Small engineering works move machine beds, dies and welded assemblies between bays that one crane can't span. They have no rails in the floor and won't cut any. They need a battery powered trackless transfer cart: a flat-topped carrier that a crane loads and one person walks beside, driving and steering it by radio or, if that fails, by a wired handset. We build to order, one cart for one customer, so each must be serviceable by the customer's own fitter with ordinary tools and a crane.

The floor is level workshop concrete, with metal dust and oil mist in the air. The cart must hold still when power is lost, and must still be towable. It must watch its path both ways. The battery must come out to the crane without the cart being lifted, and charges from the customer's 48 V charger.

We have our own fabrication, machining, finishing and assembly, and regular outside suppliers of castings, forgings, mouldings, printed parts, gears, drives and electronics.

| Need | Target or limit |
|---|---|
| Volume | 60 a year |
| Payload, spread over the deck | 10 t, its centre within 100 mm of the deck's middle |
| Flat loading area | at least 2,000 x 1,750 mm |
| Overall length and width, everything included | at most 2,800 x 2,250 mm |
| Deck height | at most 1,000 mm |
| Empty mass | at most 4,000 kg |
| Load on the floor at any one corner | at most 50 kN |
| Ground clearance | at least 50 mm |
| Speed, both ways | 20 m/min |
| Turning circle | at most 4.6 m across |
| Stop from full speed, loaded | within 300 mm |
| Running time on a charge | 4.8 h |
| Battery ventilation | EN 62485-3 |

**Design reasoning**

**Ten tonnes on four corners**

I allow 3.2 t for the cart, so 13.2 t, or 129.5 kN, stands on the floor. The 50 kN corner limit decides the layout. A tricycle with one steered drive wheel is the simplest, but with the load midway between its ends that wheel carries 129.5 / 2 = 65 kN. Moving it outward lowers the figure, but both deck corners beside it then overhang the line of support, and a load that touches down there first can tip the cart. Four steered and driven units would carry the load well, but need four slewing drives and their controls.

I choose two separately driven wheels at the front and two free casters at the rear. A difference in wheel speed steers the cart, and it can turn about the middle of its drive axle line. The drive wheels stand at x = 635, 1,580 apart; the caster swivels at x = -610, 1,380 apart.

The worst caster load comes with the casters swung forward and the load 100 off centre both ways. The rear pair then carries 81 kN, and the sideways offset adds 3 kN to one side: 81 / 2 + 3 = 44 kN. The same sum at a drive wheel, with the casters trailing and the load forward, gives 42 kN.

A drive wheel's middle lies 90 outside its beam's centre line, and a skidding tyre adds about 0.6 x 42 = 25 kN sideways at the floor. Both twist the beam, so I want a closed box: two 15 mm webs, a 300 x 20 lower flange and the 15 mm deck on top. Even with half the payload at midspan, bending is 49 kN x 1.245 m / 4 = 15 kN m, or about 15 MPa. Stiffness and the wheel mounts set the section. Paired diaphragms stand over each wheel column, and five cross members carry the deck between the beams.

**A drive that fits between wheel and centre line**

At a rolling resistance of 0.025 the cart needs 3.2 kN, which is 283 N m at each 350 mm wheel. A 14 N m motor through 80:1 gives about 14 x 80 x 0.9 = 1,000 N m, and 1,500 rpm gives 20.6 m/min. The surplus is for turning. At 2,000 N m peak, each tyre pushes 11.4 kN at 0.79 m from the middle, so the pair gives 18 kN m of yaw. I estimate that swinging the loaded casters from rest takes 13, which needs a test.

An in-line motor with its brake and encoder is 351 long, and only 138 is left between the reducer and the cart's centre line. So the reducer is bevel-helical and the motor stands upright. A flush deck hatch lies over both motors, which lift straight out between two cross members 345 apart.

I could hang the wheel on the reducer's 60 mm shaft. With the load 100 out, bending alone is 4.2 kN m, or 198 MPa, and a skid doubles it. Instead the wheel runs between two spherical roller bearings 272 apart. The axle then sees about 5 kN m in a skid, 142 MPa on the 71 mm circle that the wheel keyway leaves. The motor's peak puts 2,000 N m through the gears and the 16 N m spring-applied brake 1,280; the reducer is rated 2,700 and the coupling 2,800. Between the two coupling keyways a 46 mm circle remains, at 105 MPa. Tempered 42CrMo4 suits both places.

The wheel hangs under a 219 x 12 tube. Skid and offset together bend its top by 25 x 0.602 + 42 x 0.09 = 19 kN m, about 55 MPa with the direct load. Welding pulls the saddle plate out of true, so both bearing-housing seats and the reducer seat are milled afterwards in one set-up. Shims bring the reducer into line with the axle, and dowels then hold it.

**Casters that let go of their springs**

Four rigid corners on a real floor can leave an empty drive wheel without grip. Each caster fork therefore swings under its crown on two coil springs of 250 N/mm, squeezed 13 when fitted: 6.5 kN a caster. The wheels follow the floor 6 up and 7 down. From about 1.5 t of payload the fork legs lie against the crown, and the springs carry no more. Springs for the full load would be far larger and let the deck lean.

One wide tyre would scrub as it swivels. Two 90 mm wheels turning separately roll round the kingpin instead. Each carries 22 kN against its tyre's 2,700 kg, or 26.5 kN. Their 50 mm pin bends at 22 kN x 61 mm, or 109 MPa.

**Battery, gas and cables**

Lifting the battery up through the deck would mean clearing the load first, and a large opening amidships. I run it out sideways, under the box beam, on two telescopic slides rated 750 kg a pair; the 24 cells weigh 403 kg. At 1,450 travel all four lifting eyes are clear of the deck. A floating plug and socket part as the tray leaves, so no cable crosses a moving joint.

Gas rises into the pockets between the cross members. For 24 cells of 220 Ah the standard asks for 28 x 0.055 x 24 x 2.2 = 81 cm². Two ducts right under the deck lead to slots in the rear band. Taken in series, ducts and slots leave 108 cm² for the rear pocket and 90 for the front one.

The controllers share a gasketed cabinet behind the rear skirt, against dust and oil mist. Battery leads are 50 mm² for 108 A, motor leads 16 mm². A laser sensor at each end stops the cart for what it sees within 1.5 m, after which it may only creep on at 5 m/min, and bars travel at 0.3 m. Four bumpers and two stop buttons back it up. For towing, two locking handles on the rear band release the brakes by wire rope; the frame still needs a towing eye.

**Sixty a year, one at a time**

At this volume the frame is laser-cut plate, some of it folded, and sawn section in S235, welded upside down on the deck plate. Only the drive wheel cores, 120 a year, and the bearing housings, 240, repay patterns; the housings get 1.5 degrees of draft and 3 mm of stock on machined faces. Pads under the beams are faced after welding. Each drive unit or caster is built on the bench, then dowelled to its pad and held by four M20 bolts, so a fitter can later drop one corner by itself. New tyres need a press, and the drive wheels are pressed on their axles, so spare caster wheels and complete drive axles with their wheels must go with the cart. Bumpers, sensors and battery slides go on first, then the wheel units; the cart is then turned upright for cabinet, battery, harnesses and skirts.

**What I can promise**

Volume, 60 a year: the processes suit it, with two patterns to make; shop hours are not costed. Loading area, 2,300 x 2,000 with bevelled corners, against 2,000 x 1,750: met. Overall size, 2,510 over the sensors by 2,013 over the side stop button, and 2,780 long once the bumpers stand 240 out, against 2,800 x 2,250: met. Deck height, 870 against 1,000: met. Corner load, 44 kN at the worst allowed offset on a level floor: met standing and at steady speed. In a hard stop astern, 32 N m brakes would give 1.4 m/s² and add about 13.2 x 1.4 x 1.0 / 1.135 / 2 = 8 kN with the centre of mass 1 m up, which breaks the limit. So the brakes have 16 N m, and the controllers must be set to brake no harder, and never along with them: 14.6 kN on 20.2 t, armatures included, gives 0.72 m/s², which adds 4 kN and makes 48, while the stop takes about 185 mm with reaction. The mass below takes 0.8 of the last 2 kN, and rolling resistance, a taller load or a hard start ahead can use up the rest. So the starting ramp must be as gentle, the buyer must say how tall the loads stand, and the corner load in hard stops and starts is to be measured. Ground clearance, 60 under the reducers, less a few millimetres of tyre squash, against 50: met. Turning circle, 4.13 m, swept by the stack light, and 4.52 by the corners of those deeper bumpers, against 4.6: met in size; turning that tightly from rest under full load is to be tested. Speed, 20.6 m/min at rated motor speed, against 20: met. Ventilation, 90 cm² against 81: met. Charging, by a 48 V socket: the buyer must confirm the charger's plug and its curve for sealed cells. Holding without power, 14.6 kN of brake on a level floor: met. Control: receiver and handset socket are drawn; transmitter and handset have to be chosen. Payload: beams and wheel columns reach 55 MPa of S235's 225, axles and caster pins 142 in bending of 42CrMo4's 650, and axles 105 in shear of its 375. Forks, kingpins, welds and the axle's fatigue at its keyway are still to be calculated, and the whole structure is to be tested under a proof load. Mass: frame 1.7 t, wheel units 1.05, battery with slides 0.55 and the rest 0.2 make about 3.5 t, not the 3.2 allowed: under 4 t, but an estimate, to be weighed.

Stopping within 300 mm is to be tested. The 16 N m brakes give 14.6 kN against 13.2 t plus armatures that count for some 7 t more: 0.72 m/s², or 82 mm, and about 103 mm more for 0.3 s of reaction. Running time is to be tested too. Steady loaded travel should draw about 35 A, so 80% of 220 Ah lasts 5 h, but hard turning eats that margin; if the buyer's routes have much of it, larger cells are needed.

I see four weak spots, and all stay open. A full load set 300 off centre both ways puts about 58 kN on one caster, over the floor limit and its tyres' rating, and must be set down again; the deck still lacks marks to place it by. A 5 mm step under one caster at full load I estimate at 62 kN, so this cart is for level floors only, and such steps on the buyer's routes must be ground off first. A load that touches the rear edge first can tip the empty cart from 31.4 x 0.5 / 0.65 = 24 kN, so props for loading must be added. And the bumpers are short and stand 48 behind the sensor's nose: against a flat wall the sensor protects, and the bumpers alone can't absorb a full-speed stop. Someone who steps in close to a corner could be crushed, so watching the path both ways is missed there. Before release each end needs a full-width bumper bar on springs, standing 240 out from the deck, that yields further than the 185 mm of a stop. Its guides, springs and switches have to be worked out, and so have new places for the sensors and the stack light: they stand 105 and 82 out, and a bar pushed in by 185 leaves only 55. The model doesn't have these bars: it shows the four short bumpers.

design.py (build123d, millimetres) builds the pieces and their assembly, and ends with product, the parts list, where each made piece names the folder of its shop programs. Its other words: bodies: what moves as one, the first standing still; joins: how the copies of a body hold; joints: a tree, each at 0 in the pose drawn; stops: copies that meet at the end of a range; couples: gears, screws, belts and cables; rolls: how it runs on the floor; springs: their two ends; cables: drawn only; order: each copy with the way it comes from, and how far; show: about six seconds of the product at work; along: threaded on before the wire is fixed; carries: the load of its use; yearly: how many are made in a year; spec: the ratings, loads, sizes and flows of such a product; drives: what moves each axis; tools: tool points with their payload; harnesses: wires and cables with their ends, holds and runs, cut to length. Part 1 of 5:

FILE: design.py
"""Battery powered trackless transfer cart, 10 t: two driven wheels forward (+x), two sprung swivel casters aft."""
import math
from functools import cache

from build123d import *


# Deck and band
LENGTH, WIDTH, DECK_Z = 2300, 2000, 870
BAND, BAND_FLANGE, BAND_T = 180, 70, 9  # rolled channel GB/T 706 18b, its tapered flanges drawn parallel
BAND_Z, COPE = DECK_Z - BAND, 15  # plates that enter the channel clear its flanges' roots, which are 13.6 thick
INNER_X, INNER_Y = LENGTH / 2 - BAND_FLANGE, WIDTH / 2 - BAND_FLANGE
DECK_SEAM = 5  # weld bevel round the deck plate
PLATE_T = 15  # deck, webs and ribs
UNDER_DECK = DECK_Z - PLATE_T
POST_T, STRIP_W, CAP_LEG = 7, 83, 58.7
LABEL_T, LABEL_Z = 1, 786
RATING_PLATE, RATING_X = (118, 84), (1015, 733)  # on the left and on the right side
ARROW_PLATE, ARROW_X, WARNING_X = (144, 84), 988, 833
MAKER_PLATE, MAKER_Y = (310, 70), 385

# Box beams and cross members
BEAM_Y, BEAM_Z, BEAM_W, BEAM_INSIDE, HEAVY_T = 700, 655, 300, 240, 20
WEB_Z, WEB_OUT = BEAM_Z + HEAVY_T, BEAM_INSIDE / 2 + PLATE_T
CROSS, CROSS_T, CROSS_R, CROSS_X = 160, 10, 20, (-860, -360, 45, 395, 900)
CROSS_L, CROSS_Z = 2 * (BEAM_Y - WEB_OUT), UNDER_DECK - CROSS
SNIPE, VENT_D, DIAPHRAGMS = 15, 20, 220
MOUNT_T, FACING = 25, 2  # pads and pedestal plates are faced after welding, and dowelled together
PAD, PAD_T, PAD_BOLTS, FACED_T = (470, 280), 30, (410, 220), MOUNT_T - FACING
COLUMN_TOP = BEAM_Z - PAD_T - FACED_T

# Charging gas: two ducts right under the deck lead from the pockets over the battery to slots in the rear band
# In series they leave 108 cm2 for the rear pocket and 90 for the front one; EN 62485-3 asks for 81.
DUCT, DUCT_T, DUCT_R, DUCT_Y, DUCT_PROUD = (200, 50), 4, 8, 300, 8
DUCT_Z, DUCT_END = UNDER_DECK - DUCT[1] / 2, CROSS_X[1] + CROSS / 2 + DUCT_PROUD
DUCT_L, DUCT_SLEEVE_L = DUCT_END + LENGTH / 2 - BAND_T, CROSS + 2 * DUCT_PROUD
DUCT_NOTCH, TROUGH_R, GAS_SLOT = DUCT[0] + 2, 12, (190, 40)

# Flush hatch over the motors, which lift straight out between the two cross members that it lies on
HATCH_LEDGE, HATCH_GAP, HATCH_R, HATCH_SCREWS, COUNTERSINK = 40, 1.5, 20, 800, 23
HATCH_X, HATCH_SCREW_OFF = (CROSS_X[3] + CROSS_X[4]) / 2, CROSS / 2 - CROSS_R - HATCH_LEDGE / 2
HATCH_ROWS = CROSS_X[4] - CROSS_X[3] - 2 * HATCH_SCREW_OFF
HATCH_OPENING = (HATCH_ROWS + HATCH_LEDGE, 900)

# Lifting lugs
LUG_X, LUG_EYE, LUG_EYE_Z, LUG_R = 680, 50, 600, 60

# Skirts
SHEET_T, BEND_R = 3, 3
SKIRT_Z, SKIRT_SET_BACK, SKIRT_GAP = 130, 2, 2
SKIRT_H = BAND_Z - SKIRT_GAP - SKIRT_Z
SKIRT_X, SKIRT_Y = LENGTH / 2 - SKIRT_SET_BACK, WIDTH / 2 - SKIRT_SET_BACK
RECESS_W, RECESS_H, RECESS_R = 185, 132, 25
CUTOUT_X, CUTOUT_Z, CUTOUT_HUB = 665, 330, 64
CUTOUT_W, CUTOUT_TOP, CUTOUT_SLOT, CUTOUT_BRIDGE = 320, 91, 8, 14
CUTOUT_WINDOW, CUTOUT_BAND, CUTOUT_RIM = (80, 34), (78, 102), 133
CUTOUT_ARCS = ((-40, 50), (-85, 34))  # start and sweep of the narrow arcs
SIDE_SCREWS, END_SCREWS, SKIRT_HOLE = (15, 535, 1055), (420, 905), 7.5

# Rails and brackets behind the skirts
RAIL_W, RAIL_T, TOP_RAIL_L, TAB_L = 40, 10, 1160, 50
RAIL_X, RAIL_Y = SKIRT_X - SHEET_T, SKIRT_Y - SHEET_T
RAIL_Z = (SKIRT_Z + RAIL_W / 2, BAND_Z - RAIL_W / 2)
BRACKET_W, BRACKET_X = 30, 380
TIE_BAR, TRUNK_Y, MOTOR_Y, FEEDBACK_Y = 12, 500, 265, 170
TIE_BAR_Y, LANE_BAR_Y = (TRUNK_Y, -TRUNK_Y), (MOTOR_Y, -MOTOR_Y, FEEDBACK_Y)
LANE_BAR_L = 1280  # ends behind the motors
LEAD_BAR, LEAD_BAR_Y, LEAD_BAR_HEAD, LEAD_BAR_TAP = (500, 20, 12), -345, 70, 17
BRIDGE = (40, 16)
BRIDGES = [(945, BEAM_Y, BEAM_Z), (40, BEAM_Y - 60, BEAM_Z), (-1005, 40 - BEAM_Y, BEAM_Z), (CROSS_X[4], -TRUNK_Y / 2, CROSS_Z),
           (-975, 65 - DUCT_Y, UNDER_DECK - DUCT[1]), (CROSS_X[3] + 35, 0, CROSS_Z)]
BRIDGE_TURNS = [(0, 0, 0)] * 5 + [(0, 0, 90)]  # the last lies lengthwise

# Bumpers, sensors and stack light
BUMPER_L, BUMPER_H, BUMPER_DEEP, BUMPER_Y, BUMPER_Z = 260, 35, 62, 745, 215
BUMPER_BOLTS, BUMPER_PLATE, LEAD_HOLE = 200, (330, 75), 16
STAY_Y, STAY_ROOT, STAY_FOOT = 795, 100, 40
SENSOR_D, SENSOR_L, SENSOR_Z, SENSOR_LENSES = 90, 105, 780, 26  # one at each end
SENSOR_STUB, SENSOR_STUB_L = 24, 22  # M24 x 1.5
LIGHT_Y, LIGHT_Z, LIGHT_OUT, LIGHT_D = -880, 603, 55, 56
LIGHT_POLE, LIGHT_BASE, LIGHT_TIER, LIGHT_RING, LIGHT_CORE = 75, 39, 44, 7, 46
LIGHT_BRACKET, LIGHT_BRACKET_T, LIGHT_BRACKET_R = (70, 76, 45), 5, 5
LIGHT_SCREWS, LIGHT_SCREW_OUT, LIGHT_LEAD_OUT, LIGHT_LEAD_HOLE, BRACKET_SCREW_DROP, GROMMET_D = 32, 25, 32, 12, 22, 20
LIGHT_BRACKET_Z = LIGHT_Z - LIGHT_BRACKET[1] / 2

# Pockets in the left side
PANEL_Z, PANEL_BEZEL, PANEL_PAN = 500, (380, 250), (340, 210, 35)
PANEL_SCREWS = [(x, y) for x in (-181, 0, 181) for y in (-116, 116)]
STOP_X, STOP_Z, STOP_BEZEL, STOP_PAN = 945, 625, (110, 110), (76, 76, 25)  # the button stands 11 proud of the bezel
STOP_SCREWS = [(x, y) for x in (-46, 46) for y in (-46, 46)]
POCKET_ROOM, UNIT_DEEP = 6, 45
REAR_STOP_Y = -680  # on the rear skirt
DISPLAY_X, DISPLAY_CUT, DISPLAY_SCREWS, DISPLAY_DEEP, SCREEN = 50, (176, 126), (190, 110), 30, (154, 86)
BUTTON_HOLE, BUTTONS = 22.5, [(-115, 52), (-115, 0), (-115, -52)]  # IEC 60947-5-1 D22: lamp, key, reset

# Wheels
WHEEL_D, TREAD_W, TREAD_T, WHEEL_X, TRACK = 350, 180, 30, 635, 1580
AXLE_Z = WHEEL_D / 2
CORE_D = 280
TYRE_PRESS = 0.1  # the band is sold 0.25 under the core, and is drawn partly stretched
RIM_INSIDE, CORE_WEB, HUB_D, HUB_L, CORE_DRAFT, CORE_FILLET = 246, 26, 146, 160, 4, 12
EDGE = 1  # lead-in chamfer
CENTRE_HOLE = (8, 6.9)  # 60 degrees, across and deep

# Drive axle, measured outward from the middle of the wheel
WHEEL_BORE, PRESS, COLLAR_D, SHOULDER_D, COUPLING_BORE = 80, 0.08, 90, 82, 60
COUPLING_SEAT = COUPLING_BORE + 0.04  # the hubs go on warm, each over two keys
BEARING_BORE, BEARING_OD, BEARING_W, FLOAT = 70, 125, 31, 2  # spherical roller bearing 22214 W33
GREASE_GROOVE_W, GREASE_GROOVE_DEEP, GREASE_HOLE, GREASE_HOLES = 6, 1, 3, 3  # W33: in the outer ring
RING_GRIP, RING_PLAY = 0.03, 0.02  # of a pressed bearing ring, and of one that its nut adjusts
BEARING_SEAT, HOUSING_AT = BEARING_BORE + RING_GRIP, 135
SHOULDER = HOUSING_AT - BEARING_W / 2
NUT_W, NUT_PITCH, NUT_SCREW_Z, RELIEF_W, RELIEF_D, THREAD_L = 14, 2, 8, 4, 67, 15  # locknut KMK14, M70 x 2, locked by its own insert and set screw
SEAT_END = SHOULDER + BEARING_W - 2
THREAD_END = SEAT_END + RELIEF_W + THREAD_L
AXLE_END, COUPLING_HUB, COUPLING_GAP = 290, 100, 4
WHEEL_KEY = (22, 14, 125, 9, 5.4)  # DIN 6885 A: width, height, length, depth in shaft and in hub
COUPLING_KEY = (18, 11, COUPLING_HUB, 7, 4.4)  # DIN 6885 B
COUPLING_KEY_AT = AXLE_END - COUPLING_HUB / 2
KEYWAYS = {"wheel keyway": (WHEEL_KEY, WHEEL_BORE, 0, WHEEL_KEY[2]),  # key, seat, middle, length; the coupling's runs out at the axle's end
           "coupling keyway": (COUPLING_KEY, COUPLING_BORE, -COUPLING_KEY_AT, COUPLING_HUB + COUPLING_KEY[0])}
SLEEVE_BORE, SLEEVE_L, SEAL_LEAD, ROOT_R = 70.1, SHOULDER + FLOAT - HUB_L / 2, 7, 1

# Bearing housings and covers
SADDLE_Z = 365
CENTRE_H = SADDLE_Z - AXLE_Z
BOSS_D, BOSS_W, HOUSING_WEB, FOOT_L, FOOT_W, FOOT_T = 180, 50, (150, 36), 310, 76, 30
FOOT_BOLTS, FOOT_SEAT, FOOT_SEAT_R, DOWELS, DOWEL_D, DOWEL_L, DOWEL_DEEP = 250, 96, 10, 140, 12, 40, 20
CAST_STOCK, CAST_DRAFT, CAST_FILLET = 3, 1.5, 6
CLAMP_HOLES = [(x, y) for x in (-60, 60) for y in (90, 120)]
COVER_D, COVER_T, COVER_PCD, COVER_INSIDE, COVER_DOME, COVER_TAP = 170, 8, 148, 110, 124, 16
SPIGOT_PLAY, SPIGOT_L = 0.08, 9.3
WHEEL_COVER = (SPIGOT_L, COVER_T, ((COVER_INSIDE, 6), (96, COVER_T)))  # spigot, height, and each bore with its end; seal DIN 3760 90 x 110 x 12
COUPLING_COVER = (SPIGOT_L, 19, ((COVER_INSIDE, 8), (80, 17), (66, 19)))  # seal DIN 3760 60 x 80 x 8
END_COVER = (5, 17, ((COVER_INSIDE, 12),))
NIPPLE_D, NIPPLE_SEAT, NIPPLE_SUNK, NIPPLE_DEEP, GREASE_WAY = 8, 16, 2, 12, 7  # DIN 71412, M8 x 1

# Drive pedestal, reducer and motor
COLUMN_D, COLUMN_T, GUSSET = 219, 12, 110
SEAT_DEPTH, HOUSING_SEAT, REDUCER_SEAT = 3, 84, 260  # the saddle's three seats are milled in one set-up after welding
REDUCER_SHIM = (40, 1)  # 0 to 2 thick as each reducer needs; its dowel holes are reamed once the coupling runs true
SADDLE_TOP, SADDLE_CLAMPS = SADDLE_Z - SEAT_DEPTH + MOUNT_T, [(x, y) for x in (-140, 140) for y in (-260, 130)]
WHEEL_OUT, REDUCER_IN = TRACK / 2 - BEAM_Y, BEAM_Y - MOTOR_Y
REDUCER_W, REDUCER_BOLTS, REDUCER_FLANGE = 240, (270, 180), 260
SADDLE_W, SADDLE_OUT, SADDLE_IN, NECK_SLOT = 330, 270, REDUCER_IN + REDUCER_W / 2, 136
STAGES, STAGE_CENTRES, BEVEL_CENTRES = (5, 4, 4), 120, 80
COUNTER_ANGLE = 2 * math.asin(BEVEL_CENTRES / 2 / STAGE_CENTRES)
COUNTER_AT = (STAGE_CENTRES * math.sin(COUNTER_ANGLE), STAGE_CENTRES * math.cos(COUNTER_ANGLE))
OUTPUT_END, JOURNAL_END = REDUCER_IN + WHEEL_OUT - AXLE_END - COUPLING_GAP, REDUCER_W / 2 - 7
MOTOR_FLANGE, MOTOR_PCD, MOTOR_SPIGOT, MOTOR_FLANGE_T, MOTOR_SHAFT = 250, 215, 180, 14, 28  # IEC 60072 FF215
MOTOR_D, MOTOR_L, MOTOR_BOX_Z = 170, 270, 145
MOTOR_Z = AXLE_Z + REDUCER_FLANGE
BRAKE_D, BRAKE_L, BRAKE_PCD, BRAKE_SOCKET_Z = 148, 55, 132, 28
ENCODER_H, ENCODER_SHAFT, ENCODER_SCREWS, ENCODER_SOCKET_Z = 26, 20, 72, 15

# Brake releases for towing: a wire rope from each brake's lever to a locking handle on the rear band
LEVER_R, LEVER_Z, LEVER_T, LEVER_SEAT = 150, 43, 6, 142
ROPE_Y, ROPE_Z = MOTOR_Y + LEVER_R, MOTOR_Z + MOTOR_L + LEVER_Z
WALL_HOLE, ROPE_TUBE, ROPE_TUBE_HOLE = 25, (24, 3), 24.25  # each rope runs in a welded tube, which keeps the charging gas from the motors
ROPE_TUBE_L = CROSS_X[3] - CROSS_X[0] + DUCT_SLEEVE_L
RELEASE_STROKE, RELEASE_GUIDE_L, RELEASE_ROD, RELEASE_COLLAR = 30, 40, 10, 6
RELEASE_TAIL = RELEASE_GUIDE_L + RELEASE_STROKE + RELEASE_COLLAR

# Casters: twin wheels that turn separately, and so roll round the kingpin where one wide tyre would scrub
TRAIL, SWIVEL_X, CASTER_Y = 110, -610, 690
CASTER_D, CASTER_W, CASTER_TREAD, CASTER_CORE_D = 300, 90, 25, 230
HUB_BEARING_BORE, HUB_BEARING_OD, HUB_BEARING_W, HUB_SHOULDER = 60, 110, 22, 100  # ball bearing 6212 C4: both rings are pressed, and the tyre's band closes the seat further
SPACER_D, SPACER_T, SPACER_BORE, SPACER_SEAT, SPACER_SPIGOT = 72, 5, 50.1, HUB_BEARING_BORE + 0.01, CASTER_W / 2 - 2  # k5: the inner rings stand still
TWIN = CASTER_W + 2 * SPACER_T
FORK_INSIDE, LEG_R, LEG_LAND, CROWN, CROWN_W, CROWN_Z = 2 * TWIN + 2, 60, 80, (-160, 140), 380, 365
CROWN_TOP, LEG_BORE, LEG_OUT = CROWN_Z + MOUNT_T, 50.1, FORK_INSIDE / 2 + HEAVY_T
PIN_D, PIN_PLAY, PIN_OUT, PIN_SLOT = 50, 0.02, (2, 20), (10.5, 8)
KEEPER, KEEPER_SCREWS = (90, 40), 56
KEEPER_UP = KEEPER[1] / 2 - PIN_SLOT[1]  # above the top of its pin
LOWER_BEARING, UPPER_BEARING = (80, 140, 28.25, 26, 22), (70, 125, 26.25, 24, 21)  # 30216 and 30214: d, D, T, B, C
HUB_SEAT, LOWER_SEAT, UPPER_SEAT = (d - RING_GRIP for d in (HUB_BEARING_OD, LOWER_BEARING[1], UPPER_BEARING[1]))
LOWER_JOURNAL, UPPER_JOURNAL = LOWER_BEARING[0] + RING_GRIP, UPPER_BEARING[0] - RING_PLAY
SWIVEL_Z, LOWER_CUP, UPPER_CUP, SWIVEL_BORE, CUP_SHOULDER = 415, 42, 127, 114, 127
SWIVEL_H, SWIVEL_MOUTH, SWIVEL_NIPPLE = COLUMN_TOP - SWIVEL_Z, 140, 85
KINGPIN_FLANGE, KINGPIN_PCD, KINGPIN_SPIGOT, KINGPIN_COLLAR, KINGPIN_SHOULDER = (180, 20), 150, (60, 15), 110, 96
CONE_Z = SWIVEL_Z + LOWER_CUP - LOWER_BEARING[2] - CROWN_TOP
SWIVEL_NUT_Z = SWIVEL_Z + UPPER_CUP + UPPER_BEARING[2]
KINGPIN_SEAT_END, CAGE_ROOM = 176, 6
KINGPIN_END = KINGPIN_SEAT_END + RELIEF_W + THREAD_L
# The bearings are set in place through a plugged port: a pin holds the nut while the fork is turned, and a key then locks its set screw.
PORT_Z, PORT_SEAT, PORT_TAP = SWIVEL_NUT_Z + NUT_SCREW_Z - SWIVEL_Z, 22, 22

# Caster springing: each fork swings under its crown on two coil springs
# Empty, a caster follows the floor 6 up and 7 down, and both drive wheels bear. From 1.5 t on, the legs' lands lie against the crowns, and the load stands on all four wheels.
PIVOT_D, PIVOT_PLAY, PIVOT_AHEAD, PIVOT_UP = 40, 0.08, 180, 140  # from the wheel pin
BUSH_D, BUSH_L, BUSH_FLANGE, BUSH_GRIP = 50, 40, (60, 5), 0.04
CHEEK_W, CHEEK_R, CHEEK_H, CHEEK_OUT = 110, 45, CROWN_Z - CASTER_D / 2 - PIVOT_UP, 160
PIVOT_TUBE, PIVOT_TUBE_L = (70, 46), 2 * (CHEEK_OUT - HEAVY_T - BUSH_FLANGE[1] - 1)
FORK_BRIDGE, FORK_BRIDGE_AT = 150, (45, 165)
SPRING_WIRE, SPRING_D, SPRING_COILS, SPRING_FREE, SPRING_Y = 10, 52, 5.5, 110, 160  # 250 N/mm
SPRING_BOLT, SPRING_BOLT_HEAD, SPRING_BOLT_THREAD, REBOUND_GAP = (25, 120), (36, 16), 27, 8  # ISO 7379, M20
SPRING_SEAT_W, SPRING_SEAT_HOLE, SPRING_L = 70, 29, SPRING_BOLT[1] - REBOUND_GAP - PLATE_T
BUMP, REBOUND = 2, round(math.degrees(REBOUND_GAP / (PIVOT_AHEAD + SPRING_BOLT_HEAD[0] / 2)), 1)

# Battery, tray and cradle
CELL, CELL_ROWS, POLE_H, LINK_T = (198, 83, 340), 12, 20, 8  # IEC 60254-2, 4 PzV 220
POLE_X = (CELL[0] - CELL[1]) / 2
TRAY_T, TRAY_R, TRAY_H, TRAY_Y, TRAY_Z = 5, 6, 355, -600, 180
TRAY_W, TRAY_L = 2 * CELL[0] + 2 + 2 * TRAY_T, CELL_ROWS * CELL[1] + 2
TRAY_FRONT_T, TRAY_END_H, TRAY_EYE, TRAY_EYES, TRAY_EYE_Z = 10, 410, 30, 240, 375
SLIDE_H, SLIDE_W, SLIDE_L, SLIDE_Y, SLIDE_Z = 100, 35, 1500, -220, 220
TRAY_TRAVEL, SLIDE_PIN, SLIDE_PIN_AT = 1450, 12, 650  # on its stops the tray has all four eyes clear of the deck
SLIDE_BOLTS, RUNNER_BOLTS = range(-700, 701, 280), (-660, 660)
RUNNER, RUNNER_L, HANDLE_D, HANDLE_Y = (50, 10), 1460, 25, -925
SHIM_HOLE, SHIM_T = 14, 2  # 0 to 4 thick as each welded cradle needs, so that the slides run parallel
SLIDE_X = TRAY_W / 2 + RUNNER[1] + SLIDE_W
CRADLE_X, HANGER_W = SLIDE_X + SHIM_T, 50
HANGER_X, LATCH_Z, LATCH_HOLE, EAR_Z = CRADLE_X + HEAVY_T + HANGER_W / 2, 490, 14.5, (330, 520)
# The tray plugs itself in as it runs home. The socket floats 4 each way on sponge bushes, and its funnels gather the plug's noses from 8 off centre.
SOCKET, SOCKET_X, SOCKET_Z, SOCKET_GAP, CONTACTS = (36, 80, 60), -241, 380, 4, 36
SOCKET_EARS, SOCKET_SCREWS, FLOAT_BUSH, FLOAT_WASHER, FLOAT_SHOULDER = 160, 124, (8, 24, 10), (8.4, 30, 1.5), 12
PLUG_L, PLUG_SCREWS, SHROUD_D, SHROUD_L, SHROUD_NOSE, FUNNEL = 45, 50, 18, 38, (12, 8), (28, 10)
CRADLE_Z, SOCKET_Y = SLIDE_Z - SLIDE_H / 2, TRAY_Y + PLUG_L + SOCKET_GAP + SOCKET[2]
SOCKET_PLATE, SOCKET_WINDOW = (28, 85), (32, 68)  # the plate's reach toward the tray and upward
POLE_Z = TRAY_Z + TRAY_T + CELL[2] + POLE_H
LUG_T, FUSE_TAG_T = 2, 3

# Cabinet, as seen from behind the cart: (to the right, above the floor)
CABINET_X, CABINET_Z, CABINET = -885, 410, (900, 470, 240)
# The fascia shuts the whole front on a welded flange, and the cover laps over its opening; each lies on an endless gasket, squeezed by a third.
CABINET_LIP, FLANGE_T, GASKET_T, GASKET_GAP = 22, 6, 3, 2
CABINET_DEEP, FASCIA = CABINET[2] - GASKET_GAP - FLANGE_T, (CABINET[0] + 2 * SHEET_T, CABINET[1])
DOOR, DOOR_U = (670, 432), -99
CABINET_BOLTS = [(u, z) for u in (-260, 260) for z in (420, 605)]
CABINET_HANGER_Z = 385
SINK_U, SINK_H, SINK_T, SINK_GLAND_HOLE = (-365, 280), 424, 10, 60
FOOT_H, POST_H, BAR_W, BAR_T, STANDOFF_H = 8, 60, 25, 4, 10
CONTROLLERS, CONTROLLER_SCREWS = [(-290, 295), (-110, 295)], (110, 176)
CONTROLLER_POSTS = {"B-": -65, "B+": -5, "M1": 30, "M2": 65}
MINUS_Z, PLUS_Z = (CONTROLLERS[0][1] + CONTROLLER_POSTS[post] for post in ("B-", "B+"))
CONTACTOR, CONTACTOR_POSTS = (40, PLUS_Z), 40
FUSE_BLOCK, FUSE_POSTS = (175, 320), {"in": (0, 30), "main": (-20, -30), "charge": (20, -30)}
CONTROL_FUSE, CONVERTER, RECEIVER, SAFETY, SAFETY_PLUGS = (65, 390), (-295, 535), (-165, 535), (320, 390), 28
DEVICE_SCREWS, CONTROL_FUSE_SCREWS = 96, 36
INSULATORS = (105, 165, 225)
PLUS_HOLES = [*(u for u, _ in CONTROLLERS), CONTACTOR[0] - CONTACTOR_POSTS / 2]
FUSE_BAR_HOLES = [CONTACTOR[0] + CONTACTOR_POSTS / 2, FUSE_BLOCK[0] + FUSE_POSTS["main"][0]]
MINUS_HOLES = [*(u for u, _ in CONTROLLERS), *INSULATORS]
BOARD_AT, BOARD, BOARD_T, BOARD_MIDDLE = (110, 565), (240, 110), 1.6, 8
BOARD_HOLES = [(x, y) for x in (-115, BOARD_MIDDLE, 115) for y in (-50, 50)]
LACING_Z, LACING_W, LACING_POSTS = 455, 12, (-345, -145, 55, 255)
GLANDS = {"right trunk": (405, 580), "left trunk": (-405, 580), "left motor": (-405, 385), "right motor": (5, 385), "feedback": (-200, 415)}
BATTERY_GLAND, GLAND_D, BATTERY_GLAND_D = (-LEAD_BAR_Y, 255), 32, 40
GLAND_BORE, BATTERY_GLAND_BORE = 19, 25
ISOLATOR, ISOLATOR_SCREWS, ISOLATOR_POSTS, ISOLATOR_DEEP, KNOB_SCREW_H = (290, 420), 54, 40, 50, 14
ISOLATOR_CASE, BOOT_WALL, BOOT_SPAN, BOOT_SLOT = (68, 40, 8), 2, (28, 72), 24  # across, deep, corner radius
CHARGE_SOCKET, CHARGE_CUT, CHARGE_SCREWS = (365, 320), (62, 36), 80
PENDANT, AERIAL = (385, 480), (385, 560)
SERVICE_WINDOW, SERVICE_AT = (220, 330), (325, 440)

CLEAR = {3: 3.4, 4: 4.5, 5: 5.5, 6: 6.6, 8: 9, 10: 11, 12: 13.5, 16: 17.5, 20: 22}  # ISO 273, medium
CLINCH = {5: (6.4, 8.7, 2), 6: (8.7, 11, 4)}  # self-clinching nuts: hole, body, height
BASE = (Align.CENTER, Align.CENTER, Align.MIN)
TOP = (Align.CENTER, Align.CENTER, Align.MAX)


def both(values):
    """The values and their negatives, rising."""
    return sorted(s * v for v in values for s in (-1, 1))


def corners(w, h, x=0, y=0):
    return [(x + a * w / 2, y + b * h / 2) for a in (-1, 1) for b in (-1, 1)]


def pair(apart, x=0, y=0):
    return [(x - apart / 2, y), (x + apart / 2, y)]


def lip_screws(size, count, x=0):
    """Round the lip of a panel: count along each long edge, and one in the middle of each short one."""
    w, h = (v - CABINET_LIP for v in size)
    return [*((x - w / 2 + w * n / (count - 1), y) for n in range(count) for y in both([h / 2])), *pair(w, x)]


def bolt_circle(d, count, start=0):
    angles = [math.radians(start + 360 * k / count) for k in range(count)]
    return [(d / 2 * math.cos(a), d / 2 * math.sin(a)) for a in angles]


def half_section(*points):
    """A sketch to revolve about z, from (diameter, z) corners."""
    with BuildSketch(Plane.XZ) as section:
        Polygon(*[(d / 2, z) for d, z in points], align=None)
    return section.sketch


DEVICE_HOLES = [*(p for c in CONTROLLERS for p in corners(*CONTROLLER_SCREWS, *c)), *(p for c in (CONTACTOR, FUSE_BLOCK, CONVERTER, RECEIVER, SAFETY) for p in pair(DEVICE_SCREWS, *c)),
                *pair(CONTROL_FUSE_SCREWS, *CONTROL_FUSE)]
STANDOFF_HOLES = [*((BOARD_AT[0] + x, BOARD_AT[1] + y) for x, y in BOARD_HOLES), *((u, LACING_Z) for u in LACING_POSTS)]
POCKET_HOLES = [*((x, PANEL_Z - SKIRT_Z + y) for x, y in PANEL_SCREWS), *((x - STOP_X, STOP_Z - SKIRT_Z + y) for x, y in STOP_SCREWS)]
LIGHT_HOLES = pair(LIGHT_SCREWS, -LIGHT_Y, LIGHT_BRACKET_Z - BRACKET_SCREW_DROP - SKIRT_Z)
FASCIA_HOLES, DOOR_HOLES = lip_screws(FASCIA, 5), lip_screws(DOOR, 4, DOOR_U)
SADDLE_BOLTS, SADDLE_DOWELS = corners(FOOT_BOLTS, 2 * HOUSING_AT, 0, WHEEL_OUT), corners(DOWELS, 2 * HOUSING_AT, 0, WHEEL_OUT)
LEAD_BAR_BOLTS = pair(LEAD_BAR_HEAD - LEAD_BAR[1], LEAD_BAR_Y)
REDUCER_DOWELS, PAD_DOWELS = pair(REDUCER_BOLTS[0], 0, -REDUCER_IN), pair(PAD_BOLTS[0])
ROPE_HOLES, SENSOR_HOLES = pair(2 * ROPE_Y, 0, ROPE_Z), [(0, SENSOR_Z)]  # (y, z), all of one size
HATCH_HOLES, MEMBER_HOLES = corners(HATCH_ROWS, HATCH_SCREWS), [(u, z - CROSS_Z - CROSS / 2) for u, z in ROPE_HOLES]
SADDLE_SEATS = [*((WHEEL_OUT + y, HOUSING_SEAT, SEAT_DEPTH) for y in both([HOUSING_AT])), (-REDUCER_IN, REDUCER_SEAT, SEAT_DEPTH + REDUCER_SHIM[1])]  # middle, width, depth


# ---------------------------------------------------------------- Shapes that several pieces share

def plate(w, h, t, holes=(), d=0, r=0):
    """A rectangular plate or flat bar on z = 0, with holes of one size."""
    with BuildPart() as part:
        with BuildSketch() as outline:
            Rectangle(w, h)
            if r:
                fillet(outline.vertices(), r)
        extrude(amount=t)
        if holes:
            with Locations(*holes):
                Hole(d / 2)
    return part.part


def channel(length, holes=()):
    with BuildPart() as part:
        with BuildSketch(Plane.YZ):
            Rectangle(BAND, BAND_FLANGE, align=(Align.CENTER, Align.MIN))
            with Locations((0, BAND_T)):
                Rectangle(BAND - 2 * BAND_T, BAND_FLANGE, align=(Align.CENTER, Align.MIN), mode=Mode.SUBTRACT)
        extrude(amount=length / 2, both=True)
        if holes:
            with Locations(*[(u, z - BAND_Z - BAND / 2) for u, z in holes]):
                Hole(WALL_HOLE / 2)
    return part.part


def pan(w, h, depth, walls=(0, 90, 180, 270), t=SHEET_T, r=BEND_R):
    """A folded pan on z = 0, with a wall toward each of the given directions and relieved corners."""
    bend = r + t
    with BuildPart() as part:
        Box(w - 2 * bend, h - 2 * bend, t, align=BASE)
        for angle in (0, 90, 180, 270):
            reach, span = (h / 2, w) if angle % 180 else (w / 2, h)
            with BuildSketch(Plane.XZ.rotated((0, 0, angle))):
                if angle in walls:
                    with Locations((reach - bend, bend)):
                        Circle(bend)
                        Circle(r, mode=Mode.SUBTRACT)
                        Rectangle(bend, bend, align=(Align.MIN, Align.MAX), mode=Mode.INTERSECT)
                    with Locations((reach, bend)):
                        Rectangle(t, depth - bend, align=(Align.MAX, Align.MIN))
                else:
                    with Locations((reach, 0)):
                        Rectangle(bend, t, align=(Align.MAX, Align.MIN))
            extrude(amount=span / 2 - bend, both=True)
    return part.part


def keeper_pin(d, play, out):
    """A pin between two plates whose outer faces lie at out, slotted for a keeper."""
    with BuildPart() as pin:
        with Locations((0, 0, -out - PIN_OUT[0])):
            Cylinder((d - play) / 2, 2 * out + sum(PIN_OUT), align=BASE)
        chamfer(pin.edges().filter_by(GeomType.CIRCLE), 2 * EDGE)
        with Locations((0, d / 2 - PIN_SLOT[1], out)):
            Box(d, d, PIN_SLOT[0], align=(Align.CENTER, Align.MIN, Align.MIN), mode=Mode.SUBTRACT)
    return pin.part


def mounting_plate(t, bolt_hole, r=0):
    """Either half of the dowelled joint between a wheel unit and the frame."""
    with BuildPart() as part:
        add(plate(*PAD, t, corners(*PAD_BOLTS), bolt_hole, r))
        with Locations(*PAD_DOWELS):
            Hole(DOWEL_D / 2)
    return part.part


# ---------------------------------------------------------------- Frame

@cache
def make_deck_plate():
    with BuildPart() as deck:
        Box(2 * INNER_X, 2 * INNER_Y, PLATE_T, align=BASE)
        chamfer(deck.edges().group_by(Axis.Z)[-1], DECK_SEAM)
        with BuildSketch():
            with Locations((HATCH_X, 0)):
                RectangleRounded(*HATCH_OPENING, HATCH_R)
        extrude(amount=PLATE_T, mode=Mode.SUBTRACT)
    return deck.part


@cache
def make_motor_hatch():
    with BuildPart() as hatch:
        add(plate(*(v - 2 * HATCH_GAP for v in HATCH_OPENING), PLATE_T, r=HATCH_R - HATCH_GAP))
        with Locations(*[(x, y, PLATE_T) for x, y in HATCH_HOLES]):
            CounterSinkHole(CLEAR[10] / 2, COUNTERSINK / 2, counter_sink_angle=90)
        with Locations(*pair(HATCH_ROWS)):  # for two M10 eye bolts; the ledges shut them from below
            Hole(10 / 2)
    return hatch.part


@cache
def make_side_channel():
    return channel(2 * INNER_X)


@cache
def make_front_channel():
    return channel(2 * INNER_Y, SENSOR_HOLES)


@cache
def make_rear_channel():
    with BuildPart() as rear:
        add(channel(2 * INNER_Y, SENSOR_HOLES + ROPE_HOLES))
        with BuildSketch():
            with Locations(*pair(2 * DUCT_Y, 0, DUCT_Z - BAND_Z - BAND / 2)):
                SlotOverall(*GAS_SLOT)
        extrude(amount=BAND_T, mode=Mode.SUBTRACT)
    return rear.part


@cache
def make_beam_web():
    with BuildPart() as web:
        with BuildSketch() as outline:
            Rectangle(LENGTH - 2 * BAND_T, UNDER_DECK - WEB_Z, align=(Align.CENTER, Align.MIN))
            with Locations(*pair(LENGTH)):  # coped over the end channels' lower flanges, and clipped for their root fillets
                Rectangle(2 * BAND_FLANGE + 2, 2 * (BAND_Z + COPE - WEB_Z), mode=Mode.SUBTRACT)
            columns = outline.vertices().group_by(Axis.X)
            chamfer(columns[0] + columns[-1], SNIPE)
        extrude(amount=PLATE_T)
    return web.part


@cache
def make_beam_flange():
    return plate(2 * INNER_X, BEAM_W, HEAVY_T, [(0, 0)], VENT_D)


def rib(w, h):
    """A stiffener whose corners are clipped to clear the welds behind it."""
    with BuildPart() as part:
        with BuildSketch() as outline:
            Rectangle(w, h)
            chamfer(outline.vertices(), SNIPE)
        extrude(amount=PLATE_T)
    return part.part


@cache
def make_diaphragm():
    return rib(BEAM_INSIDE, UNDER_DECK - WEB_Z)


@cache
def make_outrigger():
    return rib(WIDTH / 2 - BAND_T - BEAM_Y - WEB_OUT, UNDER_DECK - BAND_Z - COPE)


@cache
def make_cross_member():
    with BuildPart() as member:
        with BuildSketch(Plane.YZ):
            RectangleRounded(CROSS, CROSS, CROSS_R)
            RectangleRounded(CROSS - 2 * CROSS_T, CROSS - 2 * CROSS_T, CROSS_R - CROSS_T, mode=Mode.SUBTRACT)
        extrude(amount=CROSS_L / 2, both=True)
        with Locations(Plane.XZ):
            with Locations(*MEMBER_HOLES):
                Hole(ROPE_TUBE_HOLE / 2)
        with Locations(*[(u, y, CROSS / 2) for u, y in pair(HATCH_SCREWS, 0, -HATCH_SCREW_OFF)]):
            Hole(10 / 2, CROSS_T)
    return member.part


@cache
def make_vented_cross_member():
    """A folded trough, which the deck plate closes to a box; notched for the two ducts, which are welded in all round."""
    with BuildPart() as member:
        with BuildSketch(Plane.YZ) as section:
            Rectangle(CROSS, CROSS)
            with Locations((0, CROSS_T)):
                Rectangle(CROSS - 2 * CROSS_T, CROSS, mode=Mode.SUBTRACT)
            fillet(section.vertices().group_by(Axis.Y)[1], TROUGH_R)
            fillet(section.vertices().group_by(Axis.Y)[0], TROUGH_R + CROSS_T)
        extrude(amount=CROSS_L / 2, both=True)
        with BuildSketch(Plane.XZ):
            with Locations(*pair(2 * DUCT_Y, 0, CROSS / 2)):
                RectangleRounded(DUCT_NOTCH, 2 * DUCT[1], DUCT_R)
            with Locations(*MEMBER_HOLES):
                Circle(ROPE_TUBE_HOLE / 2)
        extrude(amount=CROSS / 2, both=True, mode=Mode.SUBTRACT)
    return member.part


def duct(length):
    with BuildPart() as tube:
        with BuildSketch(Plane.YZ):
            RectangleRounded(*DUCT, DUCT_R)
            RectangleRounded(*(v - 2 * DUCT_T for v in DUCT), DUCT_R - DUCT_T, mode=Mode.SUBTRACT)
        extrude(amount=length / 2, both=True)
    return tube.part


@cache
def make_vent_duct():
    return duct(DUCT_L)


@cache
def make_vent_sleeve():
    return duct(DUCT_SLEEVE_L)


@cache
def make_rope_tube():
    with BuildPart() as tube:
        Cylinder(ROPE_TUBE[0] / 2, ROPE_TUBE_L)
        Hole(ROPE_TUBE[0] / 2 - ROPE_TUBE[1])
    return tube.part


@cache
def make_lifting_lug():
    """About its eye, which lies under the tip of the side channel's flange."""
    web, flange = BEAM_Y + WEB_OUT - INNER_Y, BEAM_Y + BEAM_W / 2 - INNER_Y
    deck, band, above, below = (z - LUG_EYE_Z for z in (UNDER_DECK, BAND_Z, WEB_Z, BEAM_Z))
    with BuildPart() as lug:
        with BuildSketch() as outline:
            Polygon((-LUG_R, -LUG_R), (LUG_R, -LUG_R), (LUG_R, band), (0, band), (0, deck), (web, deck), (web, above), (flange, above), (flange, below), align=None)
            fillet(outline.vertices().group_by(Axis.Y)[0], LUG_R / 2)
            Circle(LUG_EYE / 2, mode=Mode.SUBTRACT)
        extrude(amount=HEAVY_T)
    return lug.part


@cache
def make_wheel_pad():
    return mounting_plate(PAD_T, 20)


@cache
def make_corner_post():
    with BuildPart() as post:
        with BuildSketch():
            Rectangle(BAND_FLANGE, POST_T, align=Align.MIN)
            Rectangle(POST_T, BAND_FLANGE, align=Align.MIN)
        extrude(amount=DECK_Z - SKIRT_Z)
    return post.part


@cache
def make_corner_strip():
    return plate(STRIP_W, DECK_Z - SKIRT_Z, SHEET_T)


@cache
def make_corner_cap():
    with BuildPart() as cap:
        with BuildSketch():
            Polygon((0, 0), (CAP_LEG, 0), (0, CAP_LEG), align=None)
        extrude(amount=TRAY_T)
    return cap.part


@cache
def make_side_rail():
    return plate(2 * INNER_X, RAIL_W, RAIL_T, [(x, 0) for x in both(SIDE_SCREWS)], 6)


@cache
def make_top_rail():
    return plate(TOP_RAIL_L, RAIL_W, RAIL_T, [(x, 0) for x in both(SIDE_SCREWS[:2])], 6)


@cache
def make_skirt_tab():
    return plate(TAB_L, RAIL_W, RAIL_T, [(0, 0)], 6)


@cache
def make_end_rail():
    return plate(2 * INNER_Y, RAIL_W, RAIL_T, [(y, 0) for y in both(END_SCREWS)], 6)


@cache
def make_skirt_bracket():
    return plate(BAND_Z - SKIRT_Z, BRACKET_W, RAIL_T)


@cache
def make_bumper_plate():
    """About the middle of the bumper; it stands on the end rail and meets the corner post."""
    with BuildPart() as backing:
        with BuildSketch():
            with Locations((INNER_Y - BUMPER_Y, SKIRT_Z + RAIL_W - BUMPER_Z)):
                Rectangle(*BUMPER_PLATE, align=(Align.MAX, Align.MIN))
        extrude(amount=RAIL_T)
        Hole(LEAD_HOLE / 2)
        with Locations(*pair(BUMPER_BOLTS)):
            Hole(RAIL_T / 2)
    return backing.part


@cache
def make_bumper_stay():
    """Takes a push on the bumper up into the box beam; about the lower edge of the beam flange's end."""
    nose, low = RAIL_X - RAIL_T - INNER_X, SKIRT_Z + RAIL_W - BEAM_Z
    with BuildPart() as stay:
        with BuildSketch():
            Polygon((-STAY_ROOT, 0), (nose - STAY_FOOT, low), (nose, low), (nose, low + BUMPER_PLATE[1]), (0, 0), align=None)
        extrude(amount=HEAVY_T)
    return stay.part


@cache
def make_cradle_rail():
    with BuildPart() as rail:
        add(plate(2 * (RAIL_Y - SKIRT_GAP), SLIDE_H, HEAVY_T, [(SLIDE_Y + y, 0) for y in SLIDE_BOLTS], CLEAR[10]))
        with Locations(Plane.XZ.offset(SLIDE_H / 2)):
            with Locations(*[(y, HEAVY_T / 2) for y, _ in LEAD_BAR_BOLTS]):
                Hole(8 / 2, LEAD_BAR_TAP)
                Hole(6.8 / 2, LEAD_BAR_TAP + 4)
    return rail.part


@cache
def make_slide_shim():
    return plate(SLIDE_L, SLIDE_H, SHIM_T, [(y, 0) for y in SLIDE_BOLTS], SHIM_HOLE, 5)


@cache
def make_cradle_hanger():
    return plate(BEAM_Z - CRADLE_Z, HANGER_W, HEAVY_T, [(LATCH_Z - (BEAM_Z + CRADLE_Z) / 2, 0)], 12)


@cache
def make_socket_plate():
    """About the socket; its foot hooks over the cradle rail, and its edge stands clear above the slide."""
    (side, top), inner, rail = SOCKET_PLATE, -CRADLE_X - SOCKET_X, CRADLE_Z + SLIDE_H - SOCKET_Z
    outer, foot = inner - HEAVY_T, SLIDE_Z - SOCKET_Z
    with BuildPart() as holder:
        with BuildSketch():
            Polygon((outer - HEAVY_T, foot), (outer, foot), (outer, rail), (inner, rail), (side, -top), (side, top), (outer - HEAVY_T, top), align=None)
            RectangleRounded(*SOCKET_WINDOW, RAIL_T, mode=Mode.SUBTRACT)
        extrude(amount=RAIL_T)
        with Locations(*[(0, y) for y in both([SOCKET_SCREWS / 2])]):
            Hole(6 / 2)
    return holder.part


@cache
def make_cabinet_hanger():
    middle = (CROSS_Z + CABINET_HANGER_Z) / 2
    return plate(CROSS_Z - CABINET_HANGER_Z, RAIL_W, PLATE_T, [(z - middle, 0) for _, z in CABINET_BOLTS[:2]], 8)


@cache
def make_tie_bar():
    return plate(2 * INNER_X, TIE_BAR, TIE_BAR)


@cache
def make_lane_bar():
    return plate(LANE_BAR_L, TIE_BAR, TIE_BAR)


@cache
def make_tie_bridge():
    with BuildPart() as part:
        with BuildSketch() as outline:
            Rectangle(*BRIDGE, align=(Align.CENTER, Align.MAX))
            fillet(outline.vertices().group_by(Axis.Y)[0], 4)
            RectangleRounded(BRIDGE[0] / 2, BRIDGE[1], 3, mode=Mode.SUBTRACT)
        extrude(amount=TRAY_T)
    return part.part


@cache
def make_lead_bar():
    """About the middle of its head."""
    length, w, t = LEAD_BAR
    with BuildPart() as bar:
        with BuildSketch() as outline:
            Rectangle(w, LEAD_BAR_HEAD)
            Rectangle(length, w, align=(Align.MAX, Align.CENTER))
            fillet(outline.vertices(), 4)
        extrude(amount=t)
        with Locations(*[(0, y - LEAD_BAR_Y) for y, _ in LEAD_BAR_BOLTS]):
            Hole(CLEAR[8] / 2)
    return bar.part


@cache
def make_rating_plate():
    return plate(*RATING_PLATE, LABEL_T, r=4)


@cache
def make_direction_plate():
    return plate(*ARROW_PLATE, LABEL_T, r=6)


@cache
def make_maker_plate():
    return plate(*MAKER_PLATE, LABEL_T, r=4)


# ---------------------------------------------------------------- Skirts, pockets and light bracket

@cache
def wheel_cutout():
    """The slots that let air through the side skirts, about their hub."""
    window_w, window_h = CUTOUT_WINDOW
    inner, outer = CUTOUT_BAND
    start, side, slot = window_w / 2 + CUTOUT_BRIDGE, CUTOUT_W / 2, CUTOUT_SLOT
    with BuildSketch() as cutout:
        Circle(outer)
        Circle(inner, mode=Mode.SUBTRACT)
        Polygon((CUTOUT_BRIDGE / 2, -110), (110, -110), (110, 19), (70, -7), (CUTOUT_BRIDGE / 2, -7), align=None, mode=Mode.INTERSECT)
        for angle, sweep in CUTOUT_ARCS:
            with BuildLine(mode=Mode.PRIVATE):
                arc = CenterArc((0, 0), CUTOUT_RIM, angle, sweep)
            SlotArc(arc, slot)
        Polygon((start, CUTOUT_TOP), (start, CUTOUT_TOP - slot), (side - slot, CUTOUT_TOP - slot), (side - slot, 52), (135, 42), (139, 35), (side, 47), (side, CUTOUT_TOP), align=None)
        mirror(about=Plane.YZ)
        Circle(CUTOUT_HUB / 2)
        with Locations((0, CUTOUT_TOP - window_h / 2)):
            Rectangle(window_w, window_h)
    return cutout.sketch


def side_skirt(start, sides):
    """A side skirt from start to the corner post, measured from the middle of the cart's lower edge."""
    with BuildPart() as skirt:
        with BuildSketch():
            with Locations((start, 0)):
                Rectangle(INNER_X - SKIRT_GAP - start, SKIRT_H, align=Align.MIN)
            with Locations(*[(s * LUG_X, SKIRT_H) for s in sides]):
                RectangleRounded(RECESS_W, 2 * RECESS_H, RECESS_R, mode=Mode.SUBTRACT)
            with Locations(*[(s * CUTOUT_X, CUTOUT_Z - SKIRT_Z) for s in sides]):
                add(wheel_cutout(), mode=Mode.SUBTRACT)
        extrude(amount=SHEET_T)
        with Locations(*[(s * x, z - SKIRT_Z) for s in sides for x in SIDE_SCREWS for z in RAIL_Z]):
            Hole(SKIRT_HOLE / 2)
    return skirt.part


@cache
def make_battery_skirt():
    return side_skirt(SKIRT_GAP / 2, [1])


@cache
def make_panel_skirt():
    with BuildPart() as skirt:
        add(side_skirt(SKIRT_GAP - INNER_X, [-1, 1]))
        with BuildSketch():  # openings for the two pockets
            for x, z, (w, h, _) in ((0, PANEL_Z, PANEL_PAN), (-STOP_X, STOP_Z, STOP_PAN)):
                with Locations((x, z - SKIRT_Z)):
                    RectangleRounded(w + POCKET_ROOM, h + POCKET_ROOM, POCKET_ROOM)
        extrude(amount=SHEET_T, mode=Mode.SUBTRACT)
        with Locations(*POCKET_HOLES):
            Hole(CLINCH[5][0] / 2)
    return skirt.part


@cache
def make_front_skirt():
    with BuildPart() as skirt:
        with BuildSketch():
            Rectangle(2 * (INNER_Y - SKIRT_GAP), SKIRT_H, align=(Align.CENTER, Align.MIN))
            with Locations(*pair(2 * BUMPER_Y, 0, BUMPER_Z - SKIRT_Z)):
                RectangleRounded(BUMPER_L + 2 * SKIRT_GAP, BUMPER_H + 2 * SKIRT_GAP, SKIRT_GAP, mode=Mode.SUBTRACT)
        extrude(amount=SHEET_T)
        with Locations(*[(y, z - SKIRT_Z) for y in both(END_SCREWS) for z in RAIL_Z]):
            Hole(SKIRT_HOLE / 2)
    return skirt.part


@cache
def make_rear_skirt():
    with BuildPart() as skirt:
        add(make_front_skirt())
        with BuildSketch():  # window to the isolator and the sockets
            with Locations((SERVICE_AT[0], SERVICE_AT[1] - SKIRT_Z)):
                RectangleRounded(*SERVICE_WINDOW, RECESS_R)
        extrude(amount=SHEET_T, mode=Mode.SUBTRACT)
        with Locations((-LIGHT_Y, LIGHT_BRACKET_Z - SKIRT_Z)):
            Hole(GROMMET_D / 2)
        with Locations((-REAR_STOP_Y, STOP_Z - SKIRT_Z)):
            Hole(BUTTON_HOLE / 2)
        with Locations(*LIGHT_HOLES):
            Hole(CLINCH[6][0] / 2)
    return skirt.part


def bezel(size, pocket, screws):
    with BuildPart() as frame:
        with BuildSketch():
            RectangleRounded(*size, 4)
            Rectangle(pocket[0] - 2 * SHEET_T, pocket[1] - 2 * SHEET_T, mode=Mode.SUBTRACT)
        extrude(amount=SHEET_T)
        with Locations(*screws):
            Hole(6 / 2)
    return frame.part


@cache
def make_panel_bezel():
    return bezel(PANEL_BEZEL, PANEL_PAN, PANEL_SCREWS)


@cache
def make_stop_bezel():
    return bezel(STOP_BEZEL, STOP_PAN, STOP_SCREWS)

@cache
def make_panel_pan():
    with BuildPart() as pocket:
        add(pan(*PANEL_PAN))
        with Locations((DISPLAY_X, 0)):
            Box(*DISPLAY_CUT, SHEET_T, align=BASE, mode=Mode.SUBTRACT)
        with Locations(*corners(*DISPLAY_SCREWS, DISPLAY_X)):
            Hole(CLEAR[5] / 2)
        with Locations(*BUTTONS):
            Hole(BUTTON_HOLE / 2)
    return pocket.part


@cache
def make_stop_pan():
    with BuildPart() as pocket:
        add(pan(*STOP_PAN))
        Hole(BUTTON_HOLE / 2)
    return pocket.part


@cache
def make_light_bracket():
    with BuildPart() as bracket:
        add(pan(*LIGHT_BRACKET, (0, 90, 180), LIGHT_BRACKET_T, LIGHT_BRACKET_R))
        Hole(GROMMET_D / 2 + 4)
        with Locations(*pair(LIGHT_SCREWS, 0, -BRACKET_SCREW_DROP)):
            Hole(CLEAR[6] / 2)
        with Locations(Plane.XZ.offset(-LIGHT_BRACKET[1] / 2)):
            with Locations(*pair(LIGHT_SCREWS, 0, LIGHT_SCREW_OUT)):
                Hole(5 / 2, 2 * LIGHT_BRACKET_T)
            with Locations((0, LIGHT_LEAD_OUT)):
                Hole(LIGHT_LEAD_HOLE / 2, 2 * LIGHT_BRACKET_T)
    return bracket.part


# ---------------------------------------------------------------- Wheels and drive unit

def core_casting(stock=0):
    """Rim, web and solid hub; stock is left on the rim and on the end faces."""
    half = [(0, HUB_L / 2 + stock), (HUB_D - stock / 8, HUB_L / 2 + stock), (HUB_D + 2 * CORE_DRAFT, CORE_WEB / 2), (RIM_INSIDE - 2 * CORE_DRAFT, CORE_WEB / 2),
            (RIM_INSIDE + stock / 10, TREAD_W / 2 + stock), (CORE_D + 2 * stock, TREAD_W / 2 + stock)]
    parting = [(CORE_D + 3.2 * stock, 0)] if stock else []
    with BuildPart() as core:
        with BuildSketch(Plane.XZ) as section:
            Polygon(*[(d / 2, z) for d, z in [*((d, -z) for d, z in half), *parting, *half[::-1]]], align=None)
            fillet([v for v in section.vertices() if math.isclose(abs(v.Y), CORE_WEB / 2)], CORE_FILLET)
        revolve(axis=Axis.Z)
        if not stock:
            chamfer(core.edges().filter_by(GeomType.CIRCLE).group_by(SortBy.RADIUS)[-1], 2 * EDGE)
    return core.part


def rims(part, d):
    """The circular edges of that diameter, from the lowest up."""
    return part.edges().filter_by(GeomType.CIRCLE).filter_by(lambda e: math.isclose(e.radius, d / 2)).sort_by(Axis.Z)


@cache
def make_drive_wheel_core():
    with BuildPart() as core:
        add(core_casting())
        Hole(WHEEL_BORE / 2)
        chamfer(rims(core, WHEEL_BORE), EDGE)
        Box(WHEEL_BORE / 2 + WHEEL_KEY[4], WHEEL_KEY[0], HUB_L, align=(Align.MIN, Align.CENTER, Align.CENTER), mode=Mode.SUBTRACT)
    return core.part


@cache
def make_caster_wheel_core():
    with BuildPart() as core:
        Cylinder(CASTER_CORE_D / 2, CASTER_W)
        chamfer(rims(core, CASTER_CORE_D), 2 * EDGE)
        Hole(HUB_SHOULDER / 2)
        with Locations((0, 0, -CASTER_W / 2), (0, 0, CASTER_W / 2)):
            Hole(HUB_SEAT / 2, HUB_BEARING_W)
        seats = rims(core, HUB_SEAT)
        chamfer([seats[0], seats[-1]], EDGE)
    return core.part


def nut_end(seat_end, seat=BEARING_SEAT):
    """Relief and thread for a KMK14 locknut, beyond a bearing seat."""
    end = seat_end + RELIEF_W + THREAD_L
    return [(seat, seat_end), (RELIEF_D, seat_end), (RELIEF_D, seat_end + RELIEF_W), (BEARING_BORE, seat_end + RELIEF_W), (BEARING_BORE, end - 1.5), (RELIEF_D, end)]


def centre_hole(end):
    return [(CENTRE_HOLE[0], end), (0, end - math.copysign(CENTRE_HOLE[1], end))]


def axle_outline():
    """(diameter, z) from the coupling end to the outer end."""
    seat, hub = WHEEL_BORE + PRESS, HUB_L / 2
    return [(COUPLING_SEAT - 2 * EDGE, -AXLE_END), (COUPLING_SEAT, 3 * EDGE - AXLE_END), (COUPLING_SEAT, -THREAD_END), *[(d, -z) for d, z in nut_end(SEAT_END)[::-1]],
            (BEARING_SEAT, -SHOULDER), (SHOULDER_D, -SHOULDER), (COLLAR_D, SEAL_LEAD - SHOULDER), (COLLAR_D, -hub), (seat, -hub), (seat, hub - 5), (seat - 2 * EDGE, hub - 2),
            (BEARING_SEAT, hub - 2), *nut_end(SEAT_END + FLOAT)]


@cache
def make_drive_axle():
    with BuildPart() as axle:
        revolve(half_section(*centre_hole(-AXLE_END)[::-1], *axle_outline(), *centre_hole(THREAD_END + FLOAT)), Axis.Z)
        roots = [(COUPLING_SEAT, -THREAD_END), (BEARING_SEAT, -SHOULDER), (WHEEL_BORE + PRESS, -HUB_L / 2), (BEARING_SEAT, HUB_L / 2 - 2)]
        fillet([e for d, z in roots for e in rims(axle, d) if math.isclose(e.arc_center.Z, z)], ROOT_R)
        for side, name in ((1, "wheel keyway"), (1, "coupling keyway"), (-1, "coupling keyway")):
            (w, _, _, deep, _), d, z, length = KEYWAYS[name]
            with BuildSketch(Plane.YZ.offset(side * (d / 2 - deep))):
                with Locations((0, z)):
                    SlotOverall(length, w, rotation=90)
            extrude(amount=side * 2 * deep, mode=Mode.SUBTRACT)
    return axle.part


@cache
def make_axle_sleeve():
    with BuildPart() as part:
        revolve(half_section((SLEEVE_BORE, 0), (COLLAR_D, 0), (COLLAR_D, SLEEVE_L - SEAL_LEAD), (SHOULDER_D, SLEEVE_L), (SLEEVE_BORE, SLEEVE_L)), Axis.Z)
        chamfer(rims(part, SLEEVE_BORE), EDGE / 2)
    return part.part


@cache
def housing_casting():
    """Boss, web and foot as cast, drafted both ways from the parting at z = 0."""
    with BuildPart() as casting:
        with BuildSketch():
            Circle(BOSS_D / 2)
        extrude(amount=BOSS_W / 2 + CAST_STOCK, taper=CAST_DRAFT)
        with BuildSketch():
            with Locations((0, CENTRE_H - FOOT_T / 2)):
                RectangleRounded(FOOT_L, FOOT_T + 2 * CAST_STOCK, CAST_STOCK)
        extrude(amount=FOOT_W / 2, taper=CAST_DRAFT)
        with BuildSketch():
            Rectangle(HOUSING_WEB[0], CENTRE_H - FOOT_T / 2, align=(Align.CENTER, Align.MIN))
        extrude(amount=HOUSING_WEB[1] / 2, taper=CAST_DRAFT)
        web_face = casting.faces().filter_by(Plane.XY).group_by(Axis.Z)[1][0]
        web_ends = casting.edges().filter_by(lambda e: math.isclose(e.center().Z, HOUSING_WEB[1] / 4, abs_tol=0.1))
        fillet([*web_ends, *web_face.edges().sort_by(SortBy.LENGTH)[-2:]], CAST_FILLET)
        mirror(about=Plane.XY)
    return casting.part


@cache
def make_bearing_housing():
    with BuildPart() as housing:
        add(housing_casting())
        split(bisect_by=Plane.XZ.offset(-CENTRE_H), keep=Keep.TOP)
        with Locations(*[(0, 0, z) for z in both([BOSS_W / 2 + CAST_STOCK])]):
            Cylinder(BOSS_D / 2 + 1, 2 * CAST_STOCK, mode=Mode.SUBTRACT)
        with BuildSketch():  # seats for the bolts' washers
            with Locations(*pair(2 * FOOT_SEAT + FOOT_L / 2, 0, CENTRE_H - FOOT_T - FOOT_SEAT_R)):
                SlotOverall(FOOT_L / 2, 2 * FOOT_SEAT_R)
        extrude(amount=FOOT_W, both=True, mode=Mode.SUBTRACT)
        with Locations(*CLAMP_HOLES):
            Hole(CLEAR[6] / 2)
        Hole(BEARING_OD / 2)
        chamfer(rims(housing, BEARING_OD), EDGE)
        with Locations(*bolt_circle(COVER_PCD, 4, 45)):
            Hole(6.8 / 2)
            with Locations((0, 0, -BOSS_W / 2), (0, 0, BOSS_W / 2)):
                Hole(8 / 2, COVER_TAP)
        with Locations(Plane.XZ.offset(-CENTRE_H)):
            with Locations(*pair(FOOT_BOLTS)):
                Hole(CLEAR[20] / 2)
            with Locations(*pair(DOWELS)):
                Hole(DOWEL_D / 2, DOWEL_DEEP)
        with Locations(Plane.YZ.offset(BOSS_D / 2)):
            Hole(NIPPLE_SEAT / 2, NIPPLE_SUNK)
            Hole(NIPPLE_D / 2, NIPPLE_DEEP)
            Hole(GREASE_WAY / 2, (BOSS_D - BEARING_OD) / 2 + 1)
    return housing.part


def cover_outline(spigot_l, height):
    """(diameter, z) from the spigot's end round the outside; the flange seats at z = 0."""
    spigot = BEARING_OD - SPIGOT_PLAY
    dome = [(COVER_DOME, COVER_T), (COVER_DOME, height - 2 * EDGE), (COVER_DOME - 4 * EDGE, height)] if height > COVER_T else []
    return [(spigot - 2 * EDGE, -spigot_l), (spigot, EDGE - spigot_l), (spigot, 0), (COVER_D, 0), (COVER_D, COVER_T - EDGE), (COVER_D - 2 * EDGE, COVER_T), *dome]


def cover_inside(spigot_l, steps):
    """(diameter, z) from the spigot's end through the stepped bore."""
    points, z = [(COVER_INSIDE + 2 * EDGE, -spigot_l)], 2 * EDGE - spigot_l
    for d, end in steps:
        points += [(d, z), (d, end)]
        z = end
    return points


def bearing_cover(spigot_l, height, steps):
    floor = steps[-1][1]
    shut = [(0, height), (0, floor)] if floor < height else []
    with BuildPart() as cover:
        revolve(half_section(*cover_outline(spigot_l, height), *shut, *cover_inside(spigot_l, steps)[::-1]), Axis.Z)
        with Locations(*bolt_circle(COVER_PCD, 4, 45)):
            Hole(CLEAR[8] / 2)
    return cover.part


@cache
def make_wheel_side_cover():
    return bearing_cover(*WHEEL_COVER)


@cache
def make_coupling_side_cover():
    return bearing_cover(*COUPLING_COVER)


@cache
def make_end_cover():
    return bearing_cover(*END_COVER)
